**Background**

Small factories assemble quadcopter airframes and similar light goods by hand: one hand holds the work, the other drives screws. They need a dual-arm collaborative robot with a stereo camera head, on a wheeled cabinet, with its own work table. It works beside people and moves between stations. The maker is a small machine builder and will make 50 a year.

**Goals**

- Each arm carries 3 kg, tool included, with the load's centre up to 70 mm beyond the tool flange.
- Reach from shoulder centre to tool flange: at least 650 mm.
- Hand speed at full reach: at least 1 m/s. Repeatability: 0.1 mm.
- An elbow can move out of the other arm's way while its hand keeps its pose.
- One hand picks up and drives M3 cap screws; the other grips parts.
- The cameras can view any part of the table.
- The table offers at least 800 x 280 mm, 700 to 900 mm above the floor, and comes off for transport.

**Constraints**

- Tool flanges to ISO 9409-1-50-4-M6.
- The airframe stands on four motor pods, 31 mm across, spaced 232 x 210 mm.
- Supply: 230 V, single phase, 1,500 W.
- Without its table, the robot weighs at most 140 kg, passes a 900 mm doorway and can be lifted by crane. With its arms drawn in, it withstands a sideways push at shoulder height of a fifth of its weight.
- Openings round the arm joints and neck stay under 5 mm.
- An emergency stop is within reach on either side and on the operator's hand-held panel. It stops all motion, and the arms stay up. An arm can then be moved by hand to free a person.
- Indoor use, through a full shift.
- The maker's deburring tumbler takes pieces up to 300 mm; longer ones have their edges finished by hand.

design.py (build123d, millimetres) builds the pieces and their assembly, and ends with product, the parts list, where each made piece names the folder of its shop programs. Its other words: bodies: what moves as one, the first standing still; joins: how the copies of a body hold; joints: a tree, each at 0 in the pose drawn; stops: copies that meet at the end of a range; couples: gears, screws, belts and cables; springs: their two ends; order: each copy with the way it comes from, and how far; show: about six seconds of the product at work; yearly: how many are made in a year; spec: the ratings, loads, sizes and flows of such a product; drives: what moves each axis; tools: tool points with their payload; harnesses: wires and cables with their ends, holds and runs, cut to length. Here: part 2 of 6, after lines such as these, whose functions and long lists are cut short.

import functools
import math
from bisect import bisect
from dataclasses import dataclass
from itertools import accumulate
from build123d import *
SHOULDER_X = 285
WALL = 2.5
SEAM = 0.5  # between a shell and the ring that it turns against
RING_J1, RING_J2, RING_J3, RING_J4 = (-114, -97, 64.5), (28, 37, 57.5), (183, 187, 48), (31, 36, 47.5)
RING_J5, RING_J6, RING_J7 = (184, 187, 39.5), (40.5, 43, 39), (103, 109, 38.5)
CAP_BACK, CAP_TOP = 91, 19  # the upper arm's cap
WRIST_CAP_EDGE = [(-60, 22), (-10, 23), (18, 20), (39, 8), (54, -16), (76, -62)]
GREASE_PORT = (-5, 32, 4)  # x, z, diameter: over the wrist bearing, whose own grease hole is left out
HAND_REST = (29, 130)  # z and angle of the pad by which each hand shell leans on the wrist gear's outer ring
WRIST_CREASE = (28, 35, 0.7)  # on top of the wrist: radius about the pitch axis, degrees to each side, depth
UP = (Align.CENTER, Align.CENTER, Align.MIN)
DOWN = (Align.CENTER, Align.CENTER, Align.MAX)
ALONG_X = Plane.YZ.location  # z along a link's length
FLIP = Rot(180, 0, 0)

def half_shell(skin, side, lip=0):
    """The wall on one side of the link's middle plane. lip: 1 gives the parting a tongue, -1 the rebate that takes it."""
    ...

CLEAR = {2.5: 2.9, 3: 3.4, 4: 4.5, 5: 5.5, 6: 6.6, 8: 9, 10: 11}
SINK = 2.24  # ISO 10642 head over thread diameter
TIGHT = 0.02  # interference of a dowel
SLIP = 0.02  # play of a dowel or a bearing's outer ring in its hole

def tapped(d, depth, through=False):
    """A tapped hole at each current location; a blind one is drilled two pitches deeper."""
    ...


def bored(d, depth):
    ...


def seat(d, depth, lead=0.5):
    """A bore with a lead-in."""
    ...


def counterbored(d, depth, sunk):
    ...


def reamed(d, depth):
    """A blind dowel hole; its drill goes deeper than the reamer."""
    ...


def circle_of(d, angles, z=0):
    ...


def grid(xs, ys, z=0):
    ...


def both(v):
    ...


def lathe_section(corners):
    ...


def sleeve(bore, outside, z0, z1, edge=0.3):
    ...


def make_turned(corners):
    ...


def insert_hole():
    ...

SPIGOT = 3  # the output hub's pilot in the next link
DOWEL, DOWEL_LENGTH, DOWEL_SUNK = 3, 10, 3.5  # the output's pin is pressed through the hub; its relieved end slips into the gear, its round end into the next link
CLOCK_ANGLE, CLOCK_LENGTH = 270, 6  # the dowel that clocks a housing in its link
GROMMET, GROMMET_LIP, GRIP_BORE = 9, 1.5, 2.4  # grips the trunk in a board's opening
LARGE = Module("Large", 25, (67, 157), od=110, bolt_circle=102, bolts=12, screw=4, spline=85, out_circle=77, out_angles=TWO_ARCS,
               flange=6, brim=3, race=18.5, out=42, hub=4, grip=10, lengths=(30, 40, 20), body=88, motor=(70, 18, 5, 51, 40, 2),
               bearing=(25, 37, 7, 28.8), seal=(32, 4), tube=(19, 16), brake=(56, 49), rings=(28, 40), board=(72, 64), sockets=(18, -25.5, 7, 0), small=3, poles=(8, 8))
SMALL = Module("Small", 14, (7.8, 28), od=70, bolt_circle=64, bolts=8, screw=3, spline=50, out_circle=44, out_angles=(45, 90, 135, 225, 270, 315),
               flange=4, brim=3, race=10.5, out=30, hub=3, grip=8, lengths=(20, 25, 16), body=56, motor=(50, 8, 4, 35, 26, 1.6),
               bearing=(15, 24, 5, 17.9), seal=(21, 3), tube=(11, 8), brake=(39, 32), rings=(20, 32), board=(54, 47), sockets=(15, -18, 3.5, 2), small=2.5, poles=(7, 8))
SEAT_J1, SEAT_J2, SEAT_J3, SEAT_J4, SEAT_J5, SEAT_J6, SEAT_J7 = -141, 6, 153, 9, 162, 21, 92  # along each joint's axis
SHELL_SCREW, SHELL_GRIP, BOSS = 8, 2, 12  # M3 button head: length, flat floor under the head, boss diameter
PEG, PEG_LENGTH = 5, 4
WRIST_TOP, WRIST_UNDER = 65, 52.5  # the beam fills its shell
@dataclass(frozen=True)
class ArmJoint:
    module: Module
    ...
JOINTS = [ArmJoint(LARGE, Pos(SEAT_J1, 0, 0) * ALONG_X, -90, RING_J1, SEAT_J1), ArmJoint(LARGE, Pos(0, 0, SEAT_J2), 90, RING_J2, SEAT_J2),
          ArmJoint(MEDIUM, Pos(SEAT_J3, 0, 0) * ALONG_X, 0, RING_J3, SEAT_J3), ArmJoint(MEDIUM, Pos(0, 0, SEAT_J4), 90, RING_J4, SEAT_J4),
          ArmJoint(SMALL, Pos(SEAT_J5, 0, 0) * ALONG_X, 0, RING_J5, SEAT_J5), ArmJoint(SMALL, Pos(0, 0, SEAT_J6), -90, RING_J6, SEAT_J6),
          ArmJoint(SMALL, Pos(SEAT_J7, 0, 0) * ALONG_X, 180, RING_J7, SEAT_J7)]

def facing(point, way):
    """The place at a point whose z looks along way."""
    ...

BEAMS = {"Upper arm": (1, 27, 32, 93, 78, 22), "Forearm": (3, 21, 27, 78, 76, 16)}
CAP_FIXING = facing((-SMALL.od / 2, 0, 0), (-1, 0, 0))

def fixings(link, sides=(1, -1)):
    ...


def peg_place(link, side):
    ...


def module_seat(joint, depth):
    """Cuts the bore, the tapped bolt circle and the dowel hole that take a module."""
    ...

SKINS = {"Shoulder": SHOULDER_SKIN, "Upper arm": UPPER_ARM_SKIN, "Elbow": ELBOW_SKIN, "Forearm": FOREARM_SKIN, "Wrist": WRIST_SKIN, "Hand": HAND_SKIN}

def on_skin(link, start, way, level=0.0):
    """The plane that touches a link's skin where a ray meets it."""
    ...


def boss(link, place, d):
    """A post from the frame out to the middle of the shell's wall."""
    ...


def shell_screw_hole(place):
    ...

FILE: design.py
def cap_room(link, gap=0.0):
    """All that belongs to a link's blue cap, grown by the gap."""
    with BuildPart() as room:
        with BuildSketch(Plane.XZ):
            if link == "Hand":
                edge = [(x + gap, z + gap) for x, z in WRIST_CAP_EDGE]
                with BuildLine():
                    Spline(*edge)
                    Polyline(edge[-1], (edge[0][0], edge[-1][1]), edge[0])
                make_face()
            else:
                with Locations((CAP_BACK + gap, CAP_TOP + gap)):
                    RectangleRounded(20, 90, 4, align=Align.MAX)
        extrude(amount=70, both=True)
    return room.part


def wrist_crease():
    radius, sweep, depth = WRIST_CREASE
    line = Edge.make_three_point_arc(*[on_skin("Wrist", p.position, (0, 0, 1), 1 - depth).origin for p in circle_of(2 * radius, (180 - sweep, 180, 180 + sweep), WRIST_TOP)])
    return Solid.sweep(Face(Wire.make_circle(1, Plane(line @ 0, z_dir=line % 0))), line)


def make_shell(link, side):
    wall = half_shell(SKINS[link], side, lip=side)
    cap = cap_room(link, 0.2 * (link == "Hand" or side < 0)) if link in ("Upper arm", "Hand") else None
    with BuildPart() as shell:
        add(wall)
        if cap:
            add(cap, mode=Mode.SUBTRACT)
        for place in fixings(link, [side]):
            add(boss(link, place, BOSS))
            shell_screw_hole(place)
        if link in BEAMS:
            add(boss(link, peg_place(link, side), 2 * PEG))
            with Locations(peg_place(link, side)):
                Cylinder(PEG / 2, PEG_LENGTH, align=DOWN)
        if link == "Hand":
            with Locations(facing((GREASE_PORT[0], side * 50, GREASE_PORT[1]), (0, side, 0))):
                bored(GREASE_PORT[2], 20)
            add(boss(link, Rot(0, 0, side * HAND_REST[1]) * Pos(SMALL.od / 2 + 0.2, 0, HAND_REST[0]) * ALONG_X, 2 * PEG))
        if link == "Wrist":
            add(wrist_crease(), mode=Mode.SUBTRACT)
    return shell.part


def make_cap(link):
    halves = [half_shell(SKINS[link], side) & cap_room(link) for side in (1, -1)]
    with BuildPart() as cap:
        add(halves)
        if link == "Hand":
            add(boss(link, CAP_FIXING, BOSS))
            shell_screw_hole(CAP_FIXING)
    return cap.part


def seam_ring_outline(k):
    """Bonded on the output bearing's outer ring; where the seam lies beyond it, a sleeve reaches back under the shell."""
    joint = JOINTS[k]
    a, b, r = joint.ring[0] - joint.seat + 0.2, joint.ring[1] - joint.seat, joint.ring[2]
    bore, back = (joint.module.od + 0.1) / 2, joint.module.race_top - 6
    tail = [(bore, back, 0.3), (bore + 1.5, back), (bore + 1.5, a)] if a > back + 2.5 else [(bore, a, 0.3)]
    return [*tail, (r, a, 0.4), (r, b, 0.4), (bore, b)]


def make_seam_ring(k):
    return make_turned(seam_ring_outline(k))


# ---------------------------------------------------------------- tool flange, ISO 9409-1-50-4-M6
FLANGE_D, FLANGE_CIRCLE, FLANGE_RECESS, FLANGE_DOWEL, FLANGE = 63, 50, 31.5, 6, 18
FLANGE_ANGLES, FLANGE_DOWEL_ANGLE = (22.5, 112.5, 202.5, 292.5), 67.5
SKIRT_D, SKIRT_TOP = 76, -4
PORT, PORT_PITCH, PORT_Z, PORT_SEAT = 8, 1, 10.5, 30.5  # M8 x 1 for the tool socket (IEC 61076-2-104) and the guiding button
FLUTE, FLUTE_DEPTH, FLUTE_ANGLES = 12, 1.5, [a for a in range(0, 360, 30) if a % 180]  # finger grips between the two ports
TOOL_FACE = SEAT_J7 + SMALL.face + FLANGE
PORTS = [facing((side * PORT_SEAT, 0, PORT_Z), (side, 0, 0)) for side in (-1, 1)]


def tool_flange_outline():
    rim = RING_J7[1] + SEAM - SEAT_J7 - SMALL.face
    return [(SMALL.pilot / 2, 0, 0.5), (SMALL.spline / 2 + 1, 0), (SMALL.spline / 2 + 1, SKIRT_TOP - 4), (SMALL.od / 2 + 0.7, SKIRT_TOP - 4), (SMALL.od / 2 + 0.7, rim),
            (SKIRT_D / 2, rim, 0.4), (SKIRT_D / 2, SKIRT_TOP, 2), (FLANGE_D / 2, SKIRT_TOP), (FLANGE_D / 2, FLANGE, 0.6),
            (FLANGE_RECESS / 2, FLANGE, 0.5), (FLANGE_RECESS / 2, SPIGOT), (SMALL.pilot / 2, SPIGOT)]


def make_tool_flange():
    with BuildPart() as flange:
        revolve(lathe_section(tool_flange_outline()), Axis.Z)
        with Locations(*circle_of(SMALL.out_circle, SMALL.out_angles, FLANGE)):
            counterbored(SMALL.screw, FLANGE, FLANGE - SMALL.grip)
        with Locations(*circle_of(FLANGE_CIRCLE, FLANGE_ANGLES, FLANGE)):
            tapped(6, 10)
        with Locations(*circle_of(FLANGE_CIRCLE, [FLANGE_DOWEL_ANGLE], FLANGE)):
            reamed(FLANGE_DOWEL + SLIP, 7)
        with Locations(*circle_of(FLANGE_D + FLUTE - 2 * FLUTE_DEPTH, FLUTE_ANGLES, FLANGE)):
            bored(FLUTE, FLANGE - SKIRT_TOP)
        with Locations(Pos(SMALL.out_circle / 2, 0, 0) * FLIP):
            bored(DOWEL + SLIP, 3.8)
            bored(DOWEL - 0.2, 4.5)
        with Locations(*PORTS):
            Cylinder(6, 3, align=UP, mode=Mode.SUBTRACT)  # spot face
            tapped(PORT, PORT_SEAT - FLANGE_RECESS / 2 + 1, through=True)
    return flange.part


def make_tool_socket():
    return make_turned([(0, -9), (PORT / 2, -9), (PORT / 2, 0), (5.5, 0), (5.5, 3, 0.5), (PORT / 2, 3), (PORT / 2, 8), (0, 8)])


def make_guiding_button():
    return make_turned([(0, -9), (PORT / 2, -9), (PORT / 2, 0), (5.5, 0), (5.5, 2.5, 0.5), (3.5, 2.5), (3.5, 4.5, 0.5), (0, 4.5)])


def make_cable_grip():
    """Its head stops on the end of the last cable tube."""
    bore, r = GRIP_BORE / 2, SMALL.tube[1] / 2 + 0.2
    return make_turned([(bore, SPIGOT - 4, 0.8), (r, SPIGOT - 4, 0.5), (r, SPIGOT), (r + 2, SPIGOT), (r + 2, SPIGOT + 3, 1), (bore, SPIGOT + 3, 1.2)])


PLUG_RISE, PLUG_TAIL = 18, 20


def make_tool_plug():
    """Angled M8 plug; its cable leaves along x."""
    with BuildPart() as plug:
        revolve(lathe_section([(PORT / 2, 3), (5.5, 3), (5.5, 11), (4.5, 11), (4.5, PLUG_RISE + 5, 2), (0, PLUG_RISE + 5), (0, 8), (PORT / 2, 8)]), Axis.Z)
        with Locations(Pos(0, 0, PLUG_RISE) * ALONG_X):
            Cone(4.2, 3, PLUG_TAIL, align=UP)
    return plug.part


def make_hose_clip():
    """A saddle for tool lines, stuck on the elbow."""
    with BuildPart() as clip:
        Cylinder(6, 4, align=UP)
        with BuildSketch(Plane.YZ):
            with Locations((0, 11)):
                RectangleRounded(22, 15, 4)
                RectangleRounded(15, 8, 2.5, mode=Mode.SUBTRACT)
        extrude(amount=7, both=True)
    return clip.part


# ---------------------------------------------------------------- catalogue parts
CASTOR_D = 75  # wheel diameter
CASTOR_W = 25  # tread width
CASTOR_H = 100  # height from the floor to the head's top
CASTOR_OFF = 30  # axle's distance from the swivel axis
CASTOR_HEAD = 44  # swivel head diameter
CASTOR_CUP = 5  # height of the head's fixed cup
CASTOR_T = 2.5  # sheet thickness of the fork
CASTOR_KING = 12  # diameter of the king pin
CASTOR_STEM = 10  # stem diameter, 0 for a bolt hole
CASTOR_STEML = 25  # stem length above the head, 0 for a bolt hole
CASTOR_PITCH = 1.5  # thread pitch, 0 for a plain stem or a bolt hole
CASTOR_HOLE = 0  # bolt hole through the head, 0 for a stem
CASTOR_HUB = 29  # room between the fork's legs, the hub's length
CASTOR_AXLE = 8  # axle diameter
CASTOR_BRAKE = 1  # 1 with a brake pedal, 0 without
CASTOR_REACH = 79.5  # farthest reach behind the swivel axis: the wheel or the pedal


def make_castor_head():
    down = (Align.CENTER, Align.CENTER, Align.MAX)
    with BuildPart() as head:
        Cylinder(CASTOR_HEAD / 2, CASTOR_CUP, align=down)
        fillet(head.edges().sort_by(Axis.Z)[-1], CASTOR_CUP * 0.5)
        Cylinder(CASTOR_KING / 2, CASTOR_CUP + CASTOR_T + 2.4, align=down)
        with Locations((0, 0, -CASTOR_CUP - CASTOR_T - 0.4)):
            Cylinder(CASTOR_KING / 2 + 2.5, 2, align=down)  # the king pin's riveted end, under the fork
        if CASTOR_HOLE:
            Cylinder(CASTOR_HOLE / 2, 3 * CASTOR_H, mode=Mode.SUBTRACT)
        else:
            Cylinder(CASTOR_STEM / 2, CASTOR_STEML, align=(Align.CENTER, Align.CENTER, Align.MIN))
            chamfer(head.edges().sort_by(Axis.Z)[-1], 1)
            if not CASTOR_PITCH:  # groove of the spring ring
                with Locations((0, 0, CASTOR_STEML * 0.7)):
                    Torus(CASTOR_STEM / 2 + 0.4, 1, mode=Mode.SUBTRACT)
    return head.part


def make_castor_fork():
    top = -CASTOR_CUP - 0.2
    axle = CASTOR_D / 2 - CASTOR_H
    with BuildPart() as fork:
        with BuildSketch(Plane.XY.offset(top)):
            Circle(CASTOR_HEAD / 2)
            Rectangle(CASTOR_HEAD * 0.7, CASTOR_HUB + 2 * CASTOR_T)
        extrude(amount=-CASTOR_T)
        for s in (-1, 1):  # the legs trail back to the axle
            with BuildSketch(Plane.XZ.offset(s * (CASTOR_HUB + CASTOR_T) / 2)):
                with Locations((0, top - CASTOR_T / 2)):
                    Rectangle(CASTOR_HEAD * 0.7, CASTOR_T)
                with Locations((CASTOR_OFF, axle)):
                    Circle(CASTOR_AXLE * 1.3)
                make_hull()
            extrude(amount=CASTOR_T / 2, both=True)
        if CASTOR_BRAKE:
            with BuildSketch(Plane.XZ):
                with Locations((CASTOR_OFF, axle)):
                    Circle(CASTOR_D / 2 + 4.5)
                    Circle(CASTOR_D / 2 + 2, mode=Mode.SUBTRACT)
                    with Locations((0, CASTOR_D / 2)):
                        Rectangle(CASTOR_D * 0.54, CASTOR_D * 0.3, mode=Mode.INTERSECT)
                with Locations((CASTOR_REACH, axle + CASTOR_D * 0.42 + 1.5)):
                    Rectangle(CASTOR_REACH - CASTOR_OFF - CASTOR_D * 0.25, 3, align=(Align.MAX, Align.MIN))
            extrude(amount=CASTOR_HUB / 2, both=True)
        with Locations(Location((CASTOR_OFF, 0, axle), (90, 0, 0))):
            Cylinder(CASTOR_AXLE / 2, CASTOR_HUB + 2 * CASTOR_T)
            Cylinder(CASTOR_AXLE * 0.85, CASTOR_HUB + 2 * CASTOR_T + CASTOR_AXLE * 0.8)  # axle heads
            Cylinder(CASTOR_AXLE * 0.85, CASTOR_HUB, mode=Mode.SUBTRACT)
            Cylinder(CASTOR_AXLE / 2, CASTOR_HUB)
        Cylinder(CASTOR_KING / 2 + 0.1, 2 * (CASTOR_CUP + CASTOR_T + 0.2), mode=Mode.SUBTRACT)
    return fork.part


def make_castor_wheel():
    with BuildPart() as wheel:
        with Locations(Location((CASTOR_OFF, 0, CASTOR_D / 2 - CASTOR_H), (90, 0, 0))):
            Cylinder(CASTOR_D / 2, CASTOR_W)
            fillet(wheel.edges().filter_by(GeomType.CIRCLE), CASTOR_W * 0.2)
            Cylinder(CASTOR_D * 0.37, CASTOR_W, mode=Mode.SUBTRACT)
            Cylinder(CASTOR_D * 0.37, CASTOR_W * 0.5)  # the wheel's web, set in from the tread
            Cylinder(CASTOR_AXLE * 1.15, CASTOR_HUB - 0.4)
            Cylinder(CASTOR_AXLE / 2 + 0.1, CASTOR_HUB, mode=Mode.SUBTRACT)
    return wheel.part


FOOT_M = 10  # thread diameter, M
FOOT_PITCH = 1.5  # thread pitch
FOOT_STUD = 40  # length of thread above the base
FOOT_D = 40  # base diameter
FOOT_H = 14  # height from the floor to the base's top
FOOT_RIM = 5  # height of the base's rim
FOOT_AF = 17  # hexagon on the base, across flats
FOOT_HEX = 7  # height of that hexagon


def make_foot_stud():
    with BuildPart() as stud:
        with Locations((0, 0, 3 - FOOT_H)):  # moulded into the base to 3 mm above the floor
            Cylinder(FOOT_M / 2, FOOT_STUD + FOOT_H - 3, align=(Align.CENTER, Align.CENTER, Align.MIN))
        chamfer(stud.edges().sort_by(Axis.Z)[-1], FOOT_PITCH * 0.6)
    return stud.part


def make_foot_base():
    with BuildPart() as base:
        with Locations((0, 0, -FOOT_H)):
            Cylinder(FOOT_D / 2, FOOT_RIM, align=(Align.CENTER, Align.CENTER, Align.MIN))
            fillet(base.edges().sort_by(Axis.Z)[-1], FOOT_RIM * 0.4)
            chamfer(base.edges().sort_by(Axis.Z)[0], 0.6)
            with Locations((0, 0, FOOT_RIM)):
                Cone(FOOT_D * 0.36, FOOT_AF * 0.58, 2, align=(Align.CENTER, Align.CENTER, Align.MIN))
        with BuildSketch():
            RegularPolygon(FOOT_AF / 2, 6, major_radius=False)
        extrude(amount=-FOOT_HEX)
        with Locations((0, 0, 3 - FOOT_H)):
            Cylinder(FOOT_M / 2, FOOT_H, align=(Align.CENTER, Align.CENTER, Align.MIN), mode=Mode.SUBTRACT)
    return base.part


EYE_D = 10  # thread, major diameter
EYE_PITCH = 1.5  # thread pitch
EYE_L = 17  # thread length below the collar
EYE_COLLAR = 25  # collar diameter
EYE_E = 8  # collar height
EYE_OUTER = 45  # ring, outer diameter
EYE_INNER = 25  # ring, inner diameter
EYE_H = 45  # from the seat to the ring's top


def make_eye_bolt():
    wire = (EYE_OUTER - EYE_INNER) / 2
    middle = EYE_H - EYE_OUTER / 2
    with BuildPart() as bolt:
        Cylinder(EYE_D / 2, EYE_L, align=(Align.CENTER, Align.CENTER, Align.MAX))
        chamfer(bolt.faces().sort_by(Axis.Z)[0].edges(), EYE_PITCH * 0.6)
        # the collar rises as a cone into the ring
        Cylinder(EYE_COLLAR / 2, 0.45 * EYE_E, align=(Align.CENTER, Align.CENTER, Align.MIN))
        with Locations((0, 0, 0.45 * EYE_E)):
            Cone(0.49 * EYE_COLLAR, 0.28 * wire, 0.55 * EYE_E, align=(Align.CENTER, Align.CENTER, Align.MIN))
        with Locations(Location((0, 0, middle), (90, 0, 0))):
            Torus(EYE_OUTER / 2 - wire / 2, wire / 2)
    return bolt.part


STOP_D = 22  # threaded body in the hole
STOP_COLLAR = 29.5  # collar diameter
STOP_COLLAR_H = 11  # collar height
STOP_HEAD = 40  # mushroom head diameter
STOP_HEAD_H = 19  # head height
STOP_RISE = 39  # head's top above the panel, without a key
STOP_TRAVEL = 5  # travel to the latch
STOP_KEY_D = 0  # lock barrel in the head, 0 for twist release
STOP_PANEL = 2  # panel thickness that it is drawn for
STOP_MAX_PANEL = 5  # thickest panel
STOP_NUT = 29  # fixing ring diameter
STOP_NUT_H = 6  # fixing ring height
STOP_DEEP = 47  # depth behind the panel's front, without solder tabs
STOP_BLOCK_W = 10  # width of one contact block
STOP_BLOCK_L = 38  # length of the contact blocks
STOP_BLOCKS = 2  # contact blocks side by side
STOP_SCREW = 5.5  # head of a terminal screw, turned from behind (0: solder tabs)
STOP_TERM_W = 0  # solder tab's width (0: screw terminals)
STOP_TERM_T = 0  # solder tab's thickness
STOP_TERM_L = 0  # solder tab's length


def make_stop_body():
    with BuildPart() as body:
        Cylinder(STOP_COLLAR / 2, STOP_COLLAR_H, align=(Align.CENTER, Align.CENTER, Align.MIN))
        fillet(body.edges().group_by(Axis.Z)[-1], 1.2)
        Cylinder(STOP_D / 2, STOP_MAX_PANEL + STOP_NUT_H + 2, rotation=(180, 0, 0), align=(Align.CENTER, Align.CENTER, Align.MIN))
        with Locations((0, 0, STOP_COLLAR_H)):
            Cylinder(0.41 * STOP_D + 0.15, 2 * STOP_TRAVEL + 2, mode=Mode.SUBTRACT)  # the head's stem slides here
    return body.part


def make_stop_head():
    with BuildPart() as head:
        with Locations((0, 0, STOP_RISE - STOP_HEAD_H / 2)):
            Cylinder(STOP_HEAD / 2, STOP_HEAD_H)
        fillet(head.edges().group_by(Axis.Z)[-1], 0.5 * STOP_HEAD_H)
        fillet(head.edges().group_by(Axis.Z)[0], 1.5)
        with Locations((0, 0, STOP_COLLAR_H - 0.8)):
            Cylinder(0.41 * STOP_D, STOP_RISE - STOP_COLLAR_H - 2, align=(Align.CENTER, Align.CENTER, Align.MIN))
        if STOP_KEY_D:
            with Locations((0, 0, STOP_RISE - 1)):
                Cylinder(STOP_KEY_D / 2, 5, align=(Align.CENTER, Align.CENTER, Align.MIN))
            with Locations((0, 0, STOP_RISE + 4)):
                Box(2, 0.55 * STOP_KEY_D, 6, mode=Mode.SUBTRACT)  # keyway
        else:
            with BuildSketch(Plane.XY.offset(STOP_RISE)):  # arrows that show the way to turn
                for a in (0, 120, 240):
                    SlotArc(CenterArc((0, 0), 0.19 * STOP_HEAD, a, 60), 0.035 * STOP_HEAD)
                    with Locations(Location((0.19 * STOP_HEAD * math.cos(math.radians(a)), 0.19 * STOP_HEAD * math.sin(math.radians(a)), 0), (0, 0, a + 30))):
                        RegularPolygon(0.07 * STOP_HEAD, 3)
            extrude(amount=-0.7, mode=Mode.SUBTRACT)
    return head.part


def make_stop_nut():
    with BuildPart() as nut:
        with Locations((0, 0, -STOP_PANEL - STOP_NUT_H / 2)):
            Cylinder(STOP_NUT / 2, STOP_NUT_H)
            with PolarLocations(STOP_NUT / 2, 12):
                Cylinder(0.05 * STOP_NUT, STOP_NUT_H, mode=Mode.SUBTRACT)
            Cylinder(STOP_D / 2, STOP_NUT_H, mode=Mode.SUBTRACT)
    return nut.part


def make_stop_contacts():
    top = -STOP_MAX_PANEL - STOP_NUT_H - 2
    with BuildPart() as contacts:
        with Locations((0, 0, top - 3)):
            Box(STOP_COLLAR, STOP_COLLAR, 6)  # coupling on the body's end
        fillet(contacts.edges().filter_by(Axis.Z), 2)
        with Locations((0, 0, (top - 6 - STOP_DEEP) / 2)):
            with GridLocations(STOP_BLOCK_W, 0, STOP_BLOCKS, 1):
                Box(STOP_BLOCK_W - 0.3, STOP_BLOCK_L, STOP_DEEP + top - 6)
        if STOP_SCREW:
            with GridLocations(STOP_BLOCK_W, STOP_BLOCK_L, STOP_BLOCKS, 2):
                with Locations((0, 0, 8 - STOP_DEEP)):
                    Box(4.5, 12, 4.5, mode=Mode.SUBTRACT)  # the wire goes in at the block's end
            with GridLocations(STOP_BLOCK_W, STOP_BLOCK_L - 10, STOP_BLOCKS, 2):
                with Locations((0, 0, -STOP_DEEP)):
                    Cylinder(STOP_SCREW / 2 + 0.5, 6, mode=Mode.SUBTRACT)
                with Locations((0, 0, 2.2 - STOP_DEEP)):
                    Cylinder(STOP_SCREW / 2, 2.4)  # terminal screw, sunk
                with Locations((0, 0, 1 - STOP_DEEP)):
                    Box(STOP_SCREW, 1, 1.6, mode=Mode.SUBTRACT)
        else:
            with Locations((0, 0, -STOP_DEEP - STOP_TERM_L / 2)):
                with GridLocations(STOP_BLOCK_W, STOP_BLOCK_L - 1.6 * STOP_TERM_W, STOP_BLOCKS, 2):
                    Box(STOP_TERM_W, STOP_TERM_T, STOP_TERM_L)
    return contacts.part


STATION, STATION_BASE, STATION_WALL = (68, 53), 27, 2.5  # a stop button's box: side and height, height of its base, wall
STATION_FIX, STATION_SCREW, STATION_GLAND = (40, 54), 4, 22  # its fixing holes, their screws, the length of its M20 gland


def make_stop_box():
    side = STATION[0]
    with BuildPart() as box:
        with BuildSketch():
            RectangleRounded(side, side, 5)
        extrude(amount=STATION_BASE)
        with BuildSketch(Plane.XY.offset(STATION_WALL)):
            RectangleRounded(side - 2 * STATION_WALL, side - 2 * STATION_WALL, 3)
        extrude(amount=STATION_BASE, mode=Mode.SUBTRACT)
        with GridLocations(*STATION_FIX, 2, 2):
            Hole(CLEAR[STATION_SCREW] / 2)
        with BuildSketch(Plane((0, -side / 2, STATION_BASE / 2), x_dir=(1, 0, 0), z_dir=(0, -1, 0))):
            RegularPolygon(12, 6, major_radius=False)
        extrude(amount=STATION_GLAND)
    return box.part


def make_stop_box_lid():
    side, height = STATION
    with BuildPart() as lid:
        with BuildSketch(Plane.XY.offset(STATION_BASE)):
            RectangleRounded(side, side, 5)
        extrude(amount=height - STATION_BASE)
        fillet(lid.edges().group_by(Axis.Z)[-1], 2)
        with BuildSketch(Plane.XY.offset(STATION_BASE)):
            RectangleRounded(side - 2 * STATION_WALL, side - 2 * STATION_WALL, 3)
        extrude(amount=height - STATION_BASE - STOP_PANEL, mode=Mode.SUBTRACT)
        with Locations((0, 0, height)):
            bored(STOP_D + 0.3, STOP_PANEL)
            with GridLocations(side - 13, side - 13, 2, 2):  # its own four screws
                bored(6, 1)
    return lid.part


PENDANT, SCREEN = (210, 150, 40), (136, 92)  # width, height, depth; its touch screen
PENDANT_STOP, PENDANT_RESET, PENDANT_KEY = (Pos(78, y, PENDANT[2]) for y in (45, -5, -40))
PENDANT_GLAND = facing((-86, -PENDANT[1] / 2 - 25, PENDANT[2] / 2), (0, -1, 0))
RESET_BUTTON, RESET_TRAVEL = 16, 2.5
ENABLE, ENABLE_TRAVEL = (50, 16, 10), 6  # the enabling switch's bar: off when let go, on half way, off when pressed right in
PENDANT_ENABLE = Plane((-PENDANT[0] / 2, 0, PENDANT[2] / 2), x_dir=(0, 1, 0), z_dir=(-1, 0, 0)).location
SOCKET_THREAD, SOCKET_PITCH, SOCKET_DEPTH, SOCKET_NUT = 20, 1.5, 14, 4  # panel sockets of the pendant and the network
COUPLING, COUPLING_Z, PENDANT_PLUG = 23, (8, 18), 62  # M23 thread, from and to; height of the plug's end above the panel
M12_BODY, M12_FLANGE, M12_DEEP, M12_PLUG = 16, (20, 4), 9, (15, 44)  # safety inputs, IEC 61076-2-101: panel thread, flange, coupling's depth, plug


def make_pendant():
    with BuildPart() as pendant:
        with BuildSketch():
            RectangleRounded(*PENDANT[:2], 10)
        extrude(amount=PENDANT[2])
        fillet(pendant.edges().filter_by(Plane.XY), 4)
        with Locations((-24, 10, PENDANT[2])):
            Box(*SCREEN, 3, mode=Mode.SUBTRACT)
        with Locations(PENDANT_STOP * Pos(0, 0, STOP_COLLAR_H)):
            Cylinder(STOP_COLLAR / 2, STOP_COLLAR_H, align=DOWN)
            bored(0.82 * STOP_D + 0.3, STOP_TRAVEL + 1)
        with Locations(PENDANT_RESET):
            bored(RESET_BUTTON + 0.2, RESET_TRAVEL + 2)
        with Locations(PENDANT_ENABLE):
            Box(ENABLE[0] + 0.2, ENABLE[1] + 0.2, ENABLE[2], align=DOWN, mode=Mode.SUBTRACT)
        with Locations(PENDANT_KEY):  # the key switch: automatic, teach, free the arms; its key is left out
            Cylinder(10, 4, align=UP)
            Box(2, 9, 4, align=UP, mode=Mode.SUBTRACT)
        with Locations(PENDANT_GLAND):
            Cone(8, 6, 25, align=DOWN)
    return pendant.part


def make_reset_button():
    return make_turned([(0, -2), (RESET_BUTTON / 2, -2), (RESET_BUTTON / 2, 2, 0.5), (0, 2)])


def make_enabling_switch():
    with BuildPart() as bar:
        with Locations((0, 0, ENABLE_TRAVEL)):
            Box(*ENABLE, align=DOWN)
        fillet(bar.edges().group_by(Axis.Z)[-1], 2)
    return bar.part


def make_safety_socket():
    r, (flange, top) = M12_BODY / 2, M12_FLANGE
    return make_turned([(0, -SOCKET_DEPTH), (r, -SOCKET_DEPTH, 0.8), (r, 0), (flange / 2, 0), (flange / 2, top, 0.5), (6, top), (6, top - M12_DEEP), (0, top - M12_DEEP)])


def make_safety_plug():
    r, end, mouth = M12_PLUG[0] / 2, M12_PLUG[1], M12_FLANGE[1]
    return make_turned([(0, mouth + 1 - M12_DEEP), (6, mouth + 1 - M12_DEEP, 0.5), (6, mouth), (r, mouth, 0.5), (r, end - 10), (5, end), (0, end)])


def make_panel_socket(network):
    r, nose, top = SOCKET_THREAD / 2, COUPLING / 2, COUPLING_Z[1]
    with BuildPart() as body:
        revolve(lathe_section([(0, -SOCKET_DEPTH), (r, -SOCKET_DEPTH, 0.8), (r, 0), (nose + 2, 0), (nose + 2, 4, 0.5), (nose, 4), (nose, top, 0.5), (0, top)]), Axis.Z)
        if network:
            with Locations((0, 0, top)):
                Box(12, 8.5, 15, align=DOWN, mode=Mode.SUBTRACT)  # RJ45
    return body.part

def make_pendant_plug():
    r, (mouth, top) = COUPLING / 2, COUPLING_Z
    return make_turned([(r, mouth), (r + 2, mouth, 0.5), (r + 2, 28, 0.5), (r, 28), (r, PENDANT_PLUG - 10), (7, PENDANT_PLUG), (0, PENDANT_PLUG), (0, top), (r, top)])


INLET_W = 50  # overall width
INLET_H = 51.5  # overall height
INLET_CORE = 31  # width of the flange without its screw lugs
INLET_T = 3  # flange thickness
INLET_CUT_W = 27.5  # cut-out width
INLET_CUT_H = 47.5  # cut-out height
INLET_CUT_R = 2  # largest corner radius of the cut-out
INLET_SCREWS = [-20, 20]  # screws from the middle, along x
INLET_SCREW = 3.4  # screw hole, countersunk for M3
INLET_INLET_Y = -13.5  # middle of the inlet from the middle of the cut-out
INLET_FUSE_Y = [0.3]  # middle of the fuse drawer; none without a fuse
INLET_SWITCH_Y = 14  # middle of the switch
INLET_TILT = 9  # the rocker's tilt to either side
INLET_BEHIND = 24  # depth of the body behind the panel's outside
INLET_TAB = 4.8  # tab width, 0.8 thick
INLET_TAB_L = 8  # tab length


def make_inlet_inlet():
    floor = INLET_T - 16.5  # the pins stand on it
    with BuildPart() as inlet:
        with BuildSketch():
            RectangleRounded(INLET_CORE, INLET_H, 2)
            for x in INLET_SCREWS:
                with Locations((x, 0)):
                    Circle(INLET_W / 2 - abs(x))
            make_hull()
        extrude(amount=INLET_T)
        with BuildSketch():
            RectangleRounded(INLET_CUT_W - 0.4, INLET_CUT_H - 0.4, INLET_CUT_R + 0.3)
        extrude(amount=-INLET_BEHIND)
        with BuildSketch(Plane.XY.offset(INLET_T)):
            with Locations((0, INLET_INLET_Y)):
                Polygon((-12.3, -8.3), (12.3, -8.3), (12.3, 3.3), (7.3, 8.3), (-7.3, 8.3), (-12.3, 3.3), align=None)
        extrude(amount=-16.5, mode=Mode.SUBTRACT)
        with Locations((-7, INLET_INLET_Y - 2, floor - 0.5), (7, INLET_INLET_Y - 2, floor - 0.5), (0, INLET_INLET_Y + 2, floor - 0.5)):
            Box(2, 4, 15.5, align=(Align.CENTER, Align.CENTER, Align.MIN))
        with Locations((-7, INLET_INLET_Y - 2, -INLET_BEHIND), (7, INLET_INLET_Y - 2, -INLET_BEHIND), (0, INLET_INLET_Y + 2, -INLET_BEHIND), *[(x, INLET_SWITCH_Y + y, -INLET_BEHIND) for x in (-4, 4) for y in (-3.5, 3.5)]):
            Box(0.8, INLET_TAB, 2 * INLET_TAB_L)
        with Locations((0, INLET_SWITCH_Y, INLET_T)):
            Box(19.2, 13, 18, mode=Mode.SUBTRACT)  # the rocker's well
        for x in INLET_SCREWS:
            with Locations((x, 0, INLET_T)):
                CounterSinkHole(INLET_SCREW / 2, SINK * 3 / 2)
        for y in INLET_FUSE_Y:
            with BuildSketch(Plane.XY.offset(INLET_T)):
                with Locations((0, y)):
                    Rectangle(24, 8)
                    Rectangle(23, 7, mode=Mode.SUBTRACT)
                with Locations((0, y - 3)):
                    Rectangle(7, 2)  # notch to pull the drawer out
            extrude(amount=-1.5, mode=Mode.SUBTRACT)
    return inlet.part


def make_inlet_rocker():
    with BuildPart() as rocker:
        with BuildSketch(Plane.XZ):
            Polygon((-8.8, 3.2), (0, 1.8), (8.8, 3.2), (8.2, -3), (-8.2, -3), align=None)
        extrude(amount=6.3, both=True)
    return rocker.part.moved(Location((0, INLET_SWITCH_Y, INLET_T - 1), (0, -INLET_TILT, 0)))


RAIL_L = 85  # rail length; cut to order
RAIL_WR = 12  # rail width
RAIL_HR = 8  # rail height
RAIL_WAIST = 10  # rail width between the ball tracks
RAIL_PITCH = 25  # rail holes' pitch
RAIL_END = 5  # least distance from a rail hole to the rail's end
RAIL_HOLE = 3.5  # rail's screw hole
RAIL_HEAD = 6  # counterbore diameter
RAIL_SINK = 4.5  # counterbore depth
RAIL_H = 13  # height from the rail's underside to the carriage's top
RAIL_GAP = 3  # carriage's height above the rail's underside
RAIL_W = 27  # carriage width
RAIL_BODY = 27  # carriage width below the flange; W where it has none
RAIL_FLANGE = 4  # flange thickness
RAIL_LC = 34.7  # carriage length over its end caps
RAIL_LB = 21.7  # length of its steel block
RAIL_BX = 15  # carriage holes' pitch along the rail
RAIL_BY = 20  # carriage holes' pitch across
RAIL_TH = 3  # carriage holes' thread
RAIL_DEEP = 3.5  # carriage holes' thread depth


def rail_helper(length, play):  # the rail's section, grown by the play, drawn along x
    w, n, h = RAIL_WR / 2 + play, RAIL_WAIST / 2 + play, RAIL_HR
    with BuildPart() as bar:
        with BuildSketch(Plane.YZ):
            with BuildLine():
                Polyline((0, -play), (w, -play), (w, h * 0.45), (n, h * 0.58), (n, h * 0.68), (w, h * 0.8), (w, h * 0.95 + play), (w - h * 0.05, h + play), (0, h + play), close=True)
            make_face()
            mirror(about=Plane.YZ)
        extrude(amount=length / 2, both=True)
    return bar.part


def make_rail_rail():
    count = int((RAIL_L - 2 * RAIL_END) // RAIL_PITCH) + 1
    with BuildPart() as rail:
        add(rail_helper(RAIL_L, 0))
        with Locations((0, 0, RAIL_HR)):
            with GridLocations(RAIL_PITCH, 1, count, 1):
                CounterBoreHole(RAIL_HOLE / 2, RAIL_HEAD / 2, RAIL_SINK)
    return rail.part


def make_rail_carriage():
    with BuildPart() as carriage:
        with Locations((0, 0, RAIL_H)):
            Box(RAIL_LB, RAIL_BODY, RAIL_H - RAIL_GAP, align=(Align.CENTER, Align.CENTER, Align.MAX))
            Box(RAIL_LB, RAIL_W, RAIL_FLANGE, align=(Align.CENTER, Align.CENTER, Align.MAX))
        chamfer(carriage.edges().filter_by(Axis.X).group_by(Axis.Z)[-1], RAIL_H * 0.02)
        with Locations((0, 0, RAIL_GAP)):  # the plastic end caps, a little smaller than the block
            Box(RAIL_LC, RAIL_BODY * 0.97, (RAIL_H - RAIL_GAP) * 0.95, align=(Align.CENTER, Align.CENTER, Align.MIN))
        with Locations((RAIL_LC / 2 - RAIL_H * 0.04, 0, RAIL_GAP), (RAIL_H * 0.04 - RAIL_LC / 2, 0, RAIL_GAP)):  # the line between cap and end seal
            Box(0.3, RAIL_W, RAIL_H, align=(Align.CENTER, Align.CENTER, Align.MIN), mode=Mode.SUBTRACT)
            Box(0.3, RAIL_BODY * 0.94, (RAIL_H - RAIL_GAP) * 0.92, align=(Align.CENTER, Align.CENTER, Align.MIN))
        add(rail_helper(RAIL_LC, 0.15), mode=Mode.SUBTRACT)
        with Locations((0, 0, RAIL_H - RAIL_DEEP / 2)):
            with GridLocations(RAIL_BX, RAIL_BY, 2, 2):
                Cylinder(RAIL_TH / 2, RAIL_DEEP, mode=Mode.SUBTRACT)
    return carriage.part


# ---------------------------------------------------------------- chest, measured from the point between the shoulders
CHEST_SPLIT = 30  # y of the seam between the two shells
CHEST_RIM = (170, -79, 91)  # half width, bottom, top
CHEST_ENDS = {"front": (-84, 164, -70, 72), "back": (145, 164, -73, 83)}  # y, half width, bottom, top; the sides have 3 degrees of draft
CHEST_EDGE, CHEST_END_EDGE = 25, {"front": 23, "back": 14}
CHEST_GAP = 0.7  # round the formed shells, whose walls vary
ARM_NOTCH = 58
COLLAR_END = 10  # y; the collar before each arm ends here, while it is still 1 thick
DECK_NOTCH, WAIST_NOTCH = (88, -50, 82), (130, -50, 114)  # half width, from y, to y
BASE_X, BASE_HALF = (120, SHOULDER_X + SEAT_J1), 58  # the arm bases
BASE_SCREWS, BACK_SCREWS = (-33, 45, 95), both(35)
PLATE, PLATE_Y = 12, (-43, 105)  # the shoulder frame's two plates
BASE_MIDDLE = sum(BASE_X) / 2
FRAME_DOWEL, FRAME_DOWEL_SUNK, BASE_DOWELS = 6, 6, (0, 70)  # two dowels locate each arm base and each mast flange
WEB, WEB_HALF, WEB_EAR, WEB_SCREWS = 6, 29, 42, both(32)  # steel web across the front of both arm bases: thickness, half heights, screws
BACK_WALL = CHEST_ENDS["back"][0] - WALL
BLOCK_X, BLOCK_SCREW_Y, BLOCK = 102, -36, (30, 21)  # blocks bonded in the front shell
# The robot is lifted without its table, on a two-leg sling with legs of 1 m or more. It hangs tilted forward, so the rings stand fore and aft, in the plane of that pull.
EYE_AT = (75, 68)  # clear of the head at every pan and tilt
POST, POST_SPIGOT = 25, 23  # the eye bolt is tightened on the spigot, which passes through the deck
POST_FLANGE = (28, 3)  # the deck lies on it: diameter, height
DECK_TOP, DECK_WIDEST = 104, 75  # z, y
DECK_ROWS = [(70, 84, 124, -73, 120), (DECK_TOP, 62, 94, -54, 96)]  # z, half width in front and where it is widest, front, back
DECK_FOOT = 75.3  # the front wall ends level here, so that it leaves no feather edge on the chest's round
DECK_PANEL = (81, 99, 9, 0.8)  # the sunk panel in the deck's front: from z, to z, margin at its ends, depth
TRAY_FOOT, TRAY_HALF, TRAY_SCREWS = -90, 156, [(113, -12), (116, 22)]
TRAY_RIM = [(0, -82), (143, -82), (127, 30), (140, 90), (128, 140), (0, 140)]  # ends the wedge while it is still 1 thick
MAST_Y, MAST, MAST_WALL = 35, 100, 4
MAST_PLAY, MAST_CORNER = 2, 6  # a bulkhead is a fork that bears on two faces, and takes any EN 10219 tube: 0.8 oversize, bulged, corners from R6.4
MAST_FLANGE, MAST_BOLTS, MAST_HOLE = (150, 140, 10), (62, 57), 70
MAST_FACING = 2  # milled off each flange once it is welded, before its holes are made
COLUMN = [(78, -68), (112, 90), (80, 135)]  # corners of the section, on the +x side
COLUMN_CROWN, COLUMN_LAND, COLUMN_SHEET, COLUMN_BEND = 9, 16, 1.5, 3  # the front leaves its corners at that angle, straight for that length
COLUMN_TOP, COVER = -81, 239
COVER_SCREWS, BULKHEAD = (40, COVER - 40), 8
WIDE = 5.5  # an M4 screw's hole in a cover that sits on a weldment
NECK_AT = (0, -20)


def chest_body(which, inset=0.0, beyond=0.0):
    """One half of the chest as a solid, less the inset; beyond runs it on past the seam."""
    y, *end = CHEST_ENDS[which]
    depth = abs(y - CHEST_SPLIT)
    way, wires = (y - CHEST_SPLIT) / depth, []
    for s in (-beyond, depth - inset):
        half, z0, z1 = (a + (b - a) * s / depth - math.copysign(inset, a) * math.hypot(1, (b - a) / depth) for a, b in zip(CHEST_RIM, end))
        wires.append([(u * half, CHEST_SPLIT + way * s, z) for u, z in ((-1, z0), (1, z0), (1, z1), (-1, z1))])
    sides = [[wires[0][k - 1], wires[0][k], wires[1][k], wires[1][k - 1]] for k in range(4)]
    block = Solid(Shell([Face(Wire.make_polygon(corners)) for corners in (*wires, *sides)])).fix()
    block = block.fillet(CHEST_EDGE - inset, block.edges().group_by(Axis.Y)[1])
    return block.fillet(CHEST_END_EDGE[which] - inset, block.edges().group_by(Axis.Y)[0 if which == "front" else -1])


def make_chest_shell(which):
    outside, inside = chest_body(which, beyond=-CHEST_GAP * (which == "front")), chest_body(which, WALL, 1)
    with BuildPart() as shell:
        add(outside)
        add(inside, mode=Mode.SUBTRACT)
        with BuildSketch(Plane.YZ):
            Circle(ARM_NOTCH)
            if which == "front":
                Rectangle(CHEST_SPLIT + 1, 2 * ARM_NOTCH, align=(Align.MIN, Align.CENTER))
        extrude(amount=200, both=True, mode=Mode.SUBTRACT)
        for (half, y0, y1), way in ((DECK_NOTCH, 1), (WAIST_NOTCH, -1)):
            with BuildSketch():
                with Locations((0, (y0 + y1) / 2)):
                    RectangleRounded(2 * half, y1 - y0, 6.5)
            extrude(amount=way * 120, mode=Mode.SUBTRACT)
        if which == "back":
            with Locations(*back_screw_places()):
                bored(CLEAR[4], WALL + 1)
    return shell.part


def back_screw_places():
    return [facing((x, BACK_WALL + WALL, z), (0, 1, 0)) for x in both(BASE_MIDDLE) for z in BACK_SCREWS]


def make_chest_block():
    """Origin: on the lower plate, at its screw, which is reached from below once the tray is off."""
    step = 11  # clears the shell's rounded edge
    with BuildPart() as block:
        with Locations((0, CHEST_ENDS["front"][0] + WALL - BLOCK_SCREW_Y, step)):
            Box(BLOCK[0], 40, BLOCK[1] + 6 - step, align=(Align.CENTER, Align.MIN, Align.MIN))
        Box(BLOCK[0], 14, BLOCK[1], align=UP)
        with Locations(FLIP):
            insert_hole()
    return block.part


def make_chest_collar(side):
    """Bonded on the front shell: it carries the chest's full width forward round the arm, so that no finger gets in behind the first joint's ring."""
    chest = chest_body("front", beyond=-CHEST_GAP)
    with BuildPart() as collar:
        with BuildSketch(Plane.YZ):
            Circle(RING_J1[2])
            with Locations((COLLAR_END, 0)):
                Rectangle(100, 200, align=(Align.MAX, Align.CENTER), mode=Mode.INTERSECT)
            with Locations((CHEST_SPLIT, 0)):  # open to the back like the shell's notch, which slides over the joint
                SlotCenterToCenter(2 * CHEST_SPLIT, 2 * ARM_NOTCH, mode=Mode.SUBTRACT)
        extrude(amount=side * CHEST_RIM[0])
        add(chest, mode=Mode.SUBTRACT)
    return collar.part


def make_arm_base():
    """Origin: the seat of the first module; x points to the robot's back."""
    thick = BASE_X[1] - BASE_X[0]
    with BuildPart() as base:
        with BuildSketch() as plan:
            with Locations((-BASE_HALF, 0)):
                Rectangle(BASE_HALF + BACK_WALL, 2 * BASE_HALF, align=(Align.MIN, Align.CENTER))
            fillet(plan.vertices().group_by(Axis.X)[0], 16)
            with Locations((92, 0)):
                RectangleRounded(60, 64, 12, mode=Mode.SUBTRACT)
        extrude(amount=-thick)
        module_seat(ArmJoint(LARGE, Pos(), JOINTS[0].clock, RING_J1, 0), thick)
        for d, depth, places in base_threads():
            with Locations(*places):
                tapped(d, depth)
        with Locations(*base_edges(BASE_DOWELS)):  # in both edges, as one base serves either side
            bored(FRAME_DOWEL + SLIP, FRAME_DOWEL_SUNK + 1)
            with Locations((0, 0, -FRAME_DOWEL_SUNK - 1)):
                Cone(0, FRAME_DOWEL / 2 - 0.1, 0.3 * FRAME_DOWEL, align=DOWN, mode=Mode.SUBTRACT)  # drill point
    return base.part


def base_edges(xs):
    return [facing((x, side * BASE_HALF, BASE_MIDDLE - BASE_X[1]), (0, side, 0)) for x in xs for side in (-1, 1)]


def base_threads():
    """Size, depth and places of the threads for the two plates, the web and the back shell."""
    z = BASE_MIDDLE - BASE_X[1]
    return [(6, 12.5, base_edges(BASE_SCREWS)), (6, 11, [facing((-BASE_HALF, y, z), (-1, 0, 0)) for y in WEB_SCREWS]),
            (4, 9, [facing((BACK_WALL, y, z), (1, 0, 0)) for y in BACK_SCREWS])]


def web_screws():
    return grid(both(BASE_MIDDLE), WEB_SCREWS, WEB)


def make_chest_web():
    with BuildPart() as web:
        with BuildSketch() as plan:
            Rectangle(2 * BASE_X[1], 2 * WEB_EAR)
            with Locations(*grid([0], both(WEB_EAR))):
                Rectangle(2 * BASE_X[0] - 2, 2 * (WEB_EAR - WEB_HALF), mode=Mode.SUBTRACT)
            fillet(plan.vertices(), 3)
        extrude(amount=WEB)
        with Locations(*web_screws()):
            bored(CLEAR[6], WEB)
    return web.part


def make_shoulder_plate(top):
    """Origin: the outer face, which looks along z for the top plate and against it for the lower one."""
    turn = Pos() if top else FLIP
    with BuildPart() as plate:
        with BuildSketch():
            with Locations((0, sum(PLATE_Y) / 2)):
                RectangleRounded(2 * BASE_X[1], PLATE_Y[1] - PLATE_Y[0], 5)
            with Locations((0, MAST_Y + 20 * top)):
                Circle(MAST_HOLE / 2, mode=Mode.SUBTRACT)
        extrude(amount=-PLATE if top else PLATE)
        with Locations(*[p * turn for p in grid(both(BASE_MIDDLE), BASE_SCREWS)]):
            counterbored(6, PLATE, 6.5)
        if top:
            with Locations(*grid(both(EYE_AT[0]), [EYE_AT[1]])):
                bored(CLEAR[EYE_D], PLATE)
            with Locations(*[Pos(*NECK_AT) * p for p in circle_of(SERVO_BACK, SERVO_ANGLES)]):
                bored(CLEAR[3], PLATE)
            with Locations(NECK_AT):
                seat(SERVO_BORE + 4, PLATE, 1)
                with Locations(*servo_dowels()):
                    reamed(DOWEL - TIGHT, CLOCK_LENGTH / 2)
        else:
            with Locations(*mast_bolts(PLATE)):
                bored(CLEAR[8], PLATE)
            with Locations(*mast_dowels(PLATE)):
                bored(FRAME_DOWEL + SLIP, PLATE)
            with Locations(*grid(both(BASE_MIDDLE), BASE_DOWELS, PLATE)):
                reamed(FRAME_DOWEL - TIGHT, FRAME_DOWEL_SUNK)
            with Locations(*grid(both(BLOCK_X), [BLOCK_SCREW_Y], PLATE)):
                bored(CLEAR[3], PLATE)
            with Locations(*[Pos(side * x, y, PLATE) for x, y in TRAY_SCREWS for side in (-1, 1)]):
                tapped(3, PLATE, through=True)
    return plate.part


def mast_bolts(z):
    return [Pos(0, MAST_Y) * p for p in grid(both(MAST_BOLTS[0]), both(MAST_BOLTS[1]), z)]


def mast_dowels(z):
    return grid(both(MAST_BOLTS[0]), [MAST_Y - 28], z)  # off centre, so that the mast fits one way only


POST_LENGTH = DECK_TOP - BASE_HALF - PLATE


def lifting_post_outline():
    """Tapped right through, for the eye bolt above and the cap screw below."""
    (flange, height), ledge = POST_FLANGE, POST_LENGTH - WALL
    return [(EYE_D / 2, 0), (POST / 2, 0, 0.5), (POST / 2, ledge - height), (flange / 2, ledge - height, 0.3), (flange / 2, ledge, 0.3),
            (POST_SPIGOT / 2, ledge), (POST_SPIGOT / 2, POST_LENGTH, 0.3), (EYE_D / 2, POST_LENGTH)]


def make_lifting_post():
    return make_turned(lifting_post_outline())


def deck_outline(z, inset):
    (z0, *low), (z1, *high) = DECK_ROWS
    front, wide, y0, y1 = (a + (b - a) * (z - z0) / (z1 - z0) for a, b in zip(low, high))
    front, wide, y0, y1 = front - inset, wide - inset, y0 + inset, y1 - inset
    half = [(front, y0), (wide, DECK_WIDEST), (wide - 22, y1)]
    face = Face(Wire.make_polygon([(x, y, z) for x, y in half] + [(-x, y, z) for x, y in half[::-1]]))
    return face.fillet_2d(8 - inset, face.vertices())


def deck_panel():
    *levels, margin, depth = DECK_PANEL
    (z0, half0, _, y0, _), (z1, half1, _, y1, _) = DECK_ROWS
    edge = [(half0 + (half1 - half0) * (z - z0) / (z1 - z0) - margin, y0 + (y1 - y0) * (z - z0) / (z1 - z0), z) for z in levels]
    face = Face(Wire.make_polygon(edge + [(-x, y, z) for x, y, z in edge[::-1]]))
    inward = Vector(0, z1 - z0, y0 - y1).normalized() * depth
    return Solid.extrude(Pos(-inward) * face.fillet_2d(3, face.vertices()), 2 * inward)


def make_deck():
    chest = [Pos(0, 0, CHEST_GAP) * chest_body(which) for which in CHEST_ENDS]
    with BuildPart() as deck:
        loft([deck_outline(DECK_ROWS[0][0], 0), deck_outline(DECK_TOP, 0)], ruled=True)
        loft([deck_outline(DECK_ROWS[0][0] - 1, 1.3 * WALL), deck_outline(DECK_TOP - WALL, 1.3 * WALL)], ruled=True, mode=Mode.SUBTRACT)
        add(chest, mode=Mode.SUBTRACT)
        split(bisect_by=Plane.XY.offset(DECK_FOOT))
        add(deck_panel(), mode=Mode.SUBTRACT)
        with Locations((*NECK_AT, DECK_TOP)):
            bored(NECK_FOOT + 2, WALL)
        with Locations(*grid(both(EYE_AT[0]), [EYE_AT[1]], DECK_TOP)):
            bored(POST_SPIGOT + 0.6, WALL)
    return deck.part


def column_section(inset=0.0):
    """The column's outline: a crowned front, splayed sides and a three-sided back."""
    (x, y), lean = COLUMN[0], math.radians(COLUMN_CROWN)
    crown = (x - COLUMN_LAND * math.cos(lean), y - COLUMN_LAND * math.sin(lean))
    with BuildSketch() as section:
        with BuildLine():
            RadiusArc((-crown[0], crown[1]), crown, -crown[0] / math.sin(lean))
            Polyline(crown, *COLUMN, *[(-u, v) for u, v in (crown, *COLUMN)][::-1])
        make_face()
        fillet([v for v in section.vertices() if round(abs(v.X), 3) in (COLUMN[0][0], COLUMN[2][0])], COLUMN_BEND + COLUMN_SHEET)
        if inset:
            offset(amount=-inset, kind=Kind.INTERSECTION)
    return section.sketch


def cover_section(which):
    """The sheet of one cover; it ends square, just short of the column's widest corners."""
    outside, inside, seam = column_section(), column_section(COLUMN_SHEET), Vector(*COLUMN[1])
    along = Vector(*COLUMN[0 if which == "front" else 2]) - seam
    with BuildSketch() as section:
        add(outside)
        add(inside, mode=Mode.SUBTRACT)
        for side in (-1, 1):
            with Locations((side * seam.X, seam.Y)):
                Rectangle(2, 12, rotation=math.degrees(math.atan2(along.Y, side * along.X)), mode=Mode.SUBTRACT)
    return section.faces().sort_by(Axis.Y)[0 if which == "front" else -1]


def make_chest_tray(side):
    """The blue underside of the chest, one half on each side of the column."""
    chest = [Pos(0, 0, -CHEST_GAP) * chest_body(which) for which in CHEST_ENDS]
    opening, top = column_section(-1), -BASE_HALF - PLATE
    rows = [[(0, -79), (82, -73), (119, 90), (85, 138), (0, 138)], [(0, -80), (TRAY_HALF, -74), (TRAY_HALF, 90), (TRAY_HALF - 10, 138), (0, 138)]]
    with BuildPart() as tray:
        loft([Face(Wire.make_polygon([(side * max(x, 0.1), y, z) for x, y in row])) for row, z in zip(rows, (TRAY_FOOT, top))], ruled=True)
        add(chest, mode=Mode.SUBTRACT)
        extrude(Face(Wire.make_polygon([(side * x, y) for x, y in TRAY_RIM])), amount=100, dir=(0, 0, -1), mode=Mode.INTERSECT)
        with Locations(*[(side * x, y, top) for x, y in TRAY_SCREWS]):
            Cylinder(5, 12, align=DOWN)
            bored(CLEAR[3], 20)
            with Locations((0, 0, -10)):
                bored(6.5, 20)
        extrude(opening, amount=100, dir=(0, 0, -1), mode=Mode.SUBTRACT)
    return tray.part


def cover_screw_places(which, z, inset=0.0):
    """On the side facets, next to the seam between the front and the back cover."""
    seam, other = Vector(*COLUMN[1]), Vector(*COLUMN[0 if which == "front" else 2])
    along = (other - seam).normalized()
    out = Vector(abs(along.Y), along.X * (1 if which == "front" else -1))
    p = seam + along * 18 - out * inset
    return [facing((side * p.X, p.Y, z), (side * out.X, out.Y, 0)) for side in (-1, 1)]


def make_column_cover(which):
    strip = cover_section(which)
    with BuildPart() as cover:
        extrude(strip, amount=COVER, dir=(0, 0, 1))
        with Locations(*[p for z in COVER_SCREWS for p in cover_screw_places(which, z)]):
            bored(WIDE, COLUMN_SHEET + 1)
    return cover.part


def make_bulkhead():
    outline = column_section(COLUMN_SHEET)
    with BuildPart() as bulkhead:
        with BuildSketch():
            add(outline)
            with Locations((0, MAST_Y)):
                Rectangle(300, 180, mode=Mode.INTERSECT)
            with Locations((MAST_PLAY / 2, MAST_Y + MAST / 2)):
                RectangleRounded(MAST + MAST_PLAY, 2 * MAST, MAST_CORNER, align=(Align.CENTER, Align.MAX), mode=Mode.SUBTRACT)
        extrude(amount=BULKHEAD / 2, both=True)
        with Locations(*[p for which in ("front", "back") for p in cover_screw_places(which, 0, COLUMN_SHEET)]):
            tapped(4, 10)
    return bulkhead.part


def mast_flange_plate(thick):
    with BuildPart() as plate:
        with BuildSketch():
            with Locations((0, MAST_Y)):
                RectangleRounded(*MAST_FLANGE[:2], 10)
                Circle(MAST_HOLE / 2, mode=Mode.SUBTRACT)
        extrude(amount=thick)
    return plate.part


def make_mast_flange():
    """Origin: the side that is welded to the mast."""
    plate = mast_flange_plate(MAST_FLANGE[2])
    with BuildPart() as flange:
        add(plate)
        with Locations(*mast_bolts(MAST_FLANGE[2])):
            tapped(8, MAST_FLANGE[2], through=True)
        with Locations(*mast_dowels(MAST_FLANGE[2])):
            bored(FRAME_DOWEL - TIGHT, MAST_FLANGE[2])
    return flange.part


# ---------------------------------------------------------------- neck and head, measured from where the two axes cross
TILT_Z = 160
SERVO_D, SERVO_LENGTH, SERVO_BORE, SERVO_BACK, SERVO_OUT, SERVO_ANGLES = 44, 28, 12, 34, 22, (45, 135, 225, 315)
SERVO_DOWELS = 23  # between the two dowels in a servo's back and in its output
NECK, NECK_CORNER, NECK_FOOT, NECK_BORE, NECK_CHEEK, NECK_TOP, CHEEK_TOP = (46, 36), 9, 52, 29, 7, -20, 14.5
NECK_Z = BASE_HALF + PLATE + SERVO_LENGTH - TILT_Z
HEAD_LOW, HEAD_HIGH = (86, -27, 10), (78, 86, 24)  # half width, z, corner radius
FACE_LINE, HEAD_BACK = [(-41, -27), (-46, 3), (-28, 86)], 52
HEAD_SPLIT, VISOR_TOP = -20, 57
VISOR_HALF, VISOR_Z, VISOR_SHEET = 71, (-14, 54), 1.5  # the pane is bent about a line parallel to the cameras' base, so that it shifts no depth
VISOR_LAND, VISOR_LEDGE, VISOR_PLAY = 4, 4, 0.3  # its straight ends, the ledge that it is bonded on, the gap round it
FACE = Edge.make_three_point_arc(*FACE_LINE)
NECK_SLOT = (NECK[0] + 2, 75)  # in the head's floor
SHUTTER, SHUTTER_HOLLOW, SHUTTER_HORN = 42, (36, 24), 14  # radius about the tilt axis; y of its inside at the axis and at the neck's top; y of its tips
NECK_WAYS = both(5)  # y of the two leads in the neck's grip
CREST = (42, -26, 25, 96)  # half width, front, back, top
BAR_Y, BAR_SHEET, BAR_Z, BAR_LEFT = 26, 3, (-3, 78), -66  # camera bar
BAR_X = NECK[0] / 2 + SERVO_LENGTH
TILT_SERVO = Plane((BAR_X, 0, 0), x_dir=(0, 0, -1), z_dir=(-1, 0, 0)).location  # its socket looks forward
CAMERA, CAMERA_X, CAMERA_Z, CAMERA_SCREWS = 29, 31, 51, [(-10, 10), (10, -10)]
CAMERA_BODY, LENS = 30, 20
CAMERA_DIP, WEDGE, WEDGE_GRIP, WEDGE_THREAD = 22, 11.5, 3, 5.5  # each camera looks down from a wedge, so that the tilted head sees the whole table
VISION, VISION_X, VISION_Z, VISION_SCREW_X, VISION_SOCKETS = (48, 38, 13), -49, 4, 11, (-15, 0, 15)
HEAD_SCREWS = [(-38, 72), (38, 72)]


def servo_dowels(z=0):
    return grid(both(SERVO_DOWELS / 2), [0], z)


def make_servo_case():
    with BuildPart() as case:
        revolve(lathe_section([(SERVO_BORE / 2, 0, 0.5), (SERVO_D / 2, 0, 1), (SERVO_D / 2, SERVO_LENGTH - 2, 1), (16.2, SERVO_LENGTH - 2),
                               (16.2, SERVO_LENGTH - 8.2), (SERVO_BORE / 2, SERVO_LENGTH - 8.2)]), Axis.Z)
        with Locations(*[p * FLIP for p in circle_of(SERVO_BACK, SERVO_ANGLES)]):
            bored(3, 7)
        with Locations(*[p * FLIP for p in servo_dowels()]):
            bored(DOWEL + SLIP, 4)
        with Locations((0, SERVO_D / 2, 10)):
            Box(10, 4, 6)  # socket
    return case.part


def make_servo_output():
    with BuildPart() as output:
        revolve(lathe_section(sleeve(SERVO_BORE, 32, SERVO_LENGTH - 8, SERVO_LENGTH, 0.5)), Axis.Z)
        with Locations(*circle_of(SERVO_OUT, SERVO_ANGLES, SERVO_LENGTH)):
            bored(3, 7)
        with Locations(*servo_dowels(SERVO_LENGTH)):
            bored(DOWEL + SLIP, 4)
    return output.part


def make_neck():
    with BuildPart() as neck:
        with BuildSketch(Plane.XY.offset(NECK_Z)):
            Circle(NECK_FOOT / 2)
        extrude(amount=DECK_TOP - TILT_Z - NECK_Z)
        with BuildSketch(Plane.XY.offset(NECK_Z)):
            RectangleRounded(*NECK, NECK_CORNER)
        extrude(amount=NECK_TOP - NECK_Z)
        with BuildSketch(Plane.XY.offset(NECK_TOP)):
            RectangleRounded(*NECK, NECK_CORNER)
            with Locations((NECK[0] / 2, 0)):
                Rectangle(2 * NECK_CHEEK, NECK[1], mode=Mode.INTERSECT)
        extrude(amount=CHEEK_TOP - NECK_TOP)
        with Locations((0, 0, NECK_TOP)):
            bored(NECK_BORE, NECK_TOP - NECK_Z - NECK_CHEEK)
        with Locations((0, 0, NECK_Z + NECK_CHEEK), Pos(NECK[0] / 2, 0, 0) * ALONG_X):
            bored(SERVO_BORE + 0.5, NECK_CHEEK)
            with Locations(*circle_of(SERVO_OUT, SERVO_ANGLES)):
                bored(CLEAR[3], NECK_CHEEK)
        with Locations(*neck_dowels()):
            reamed(DOWEL - TIGHT, CLOCK_LENGTH / 2)
    return neck.part
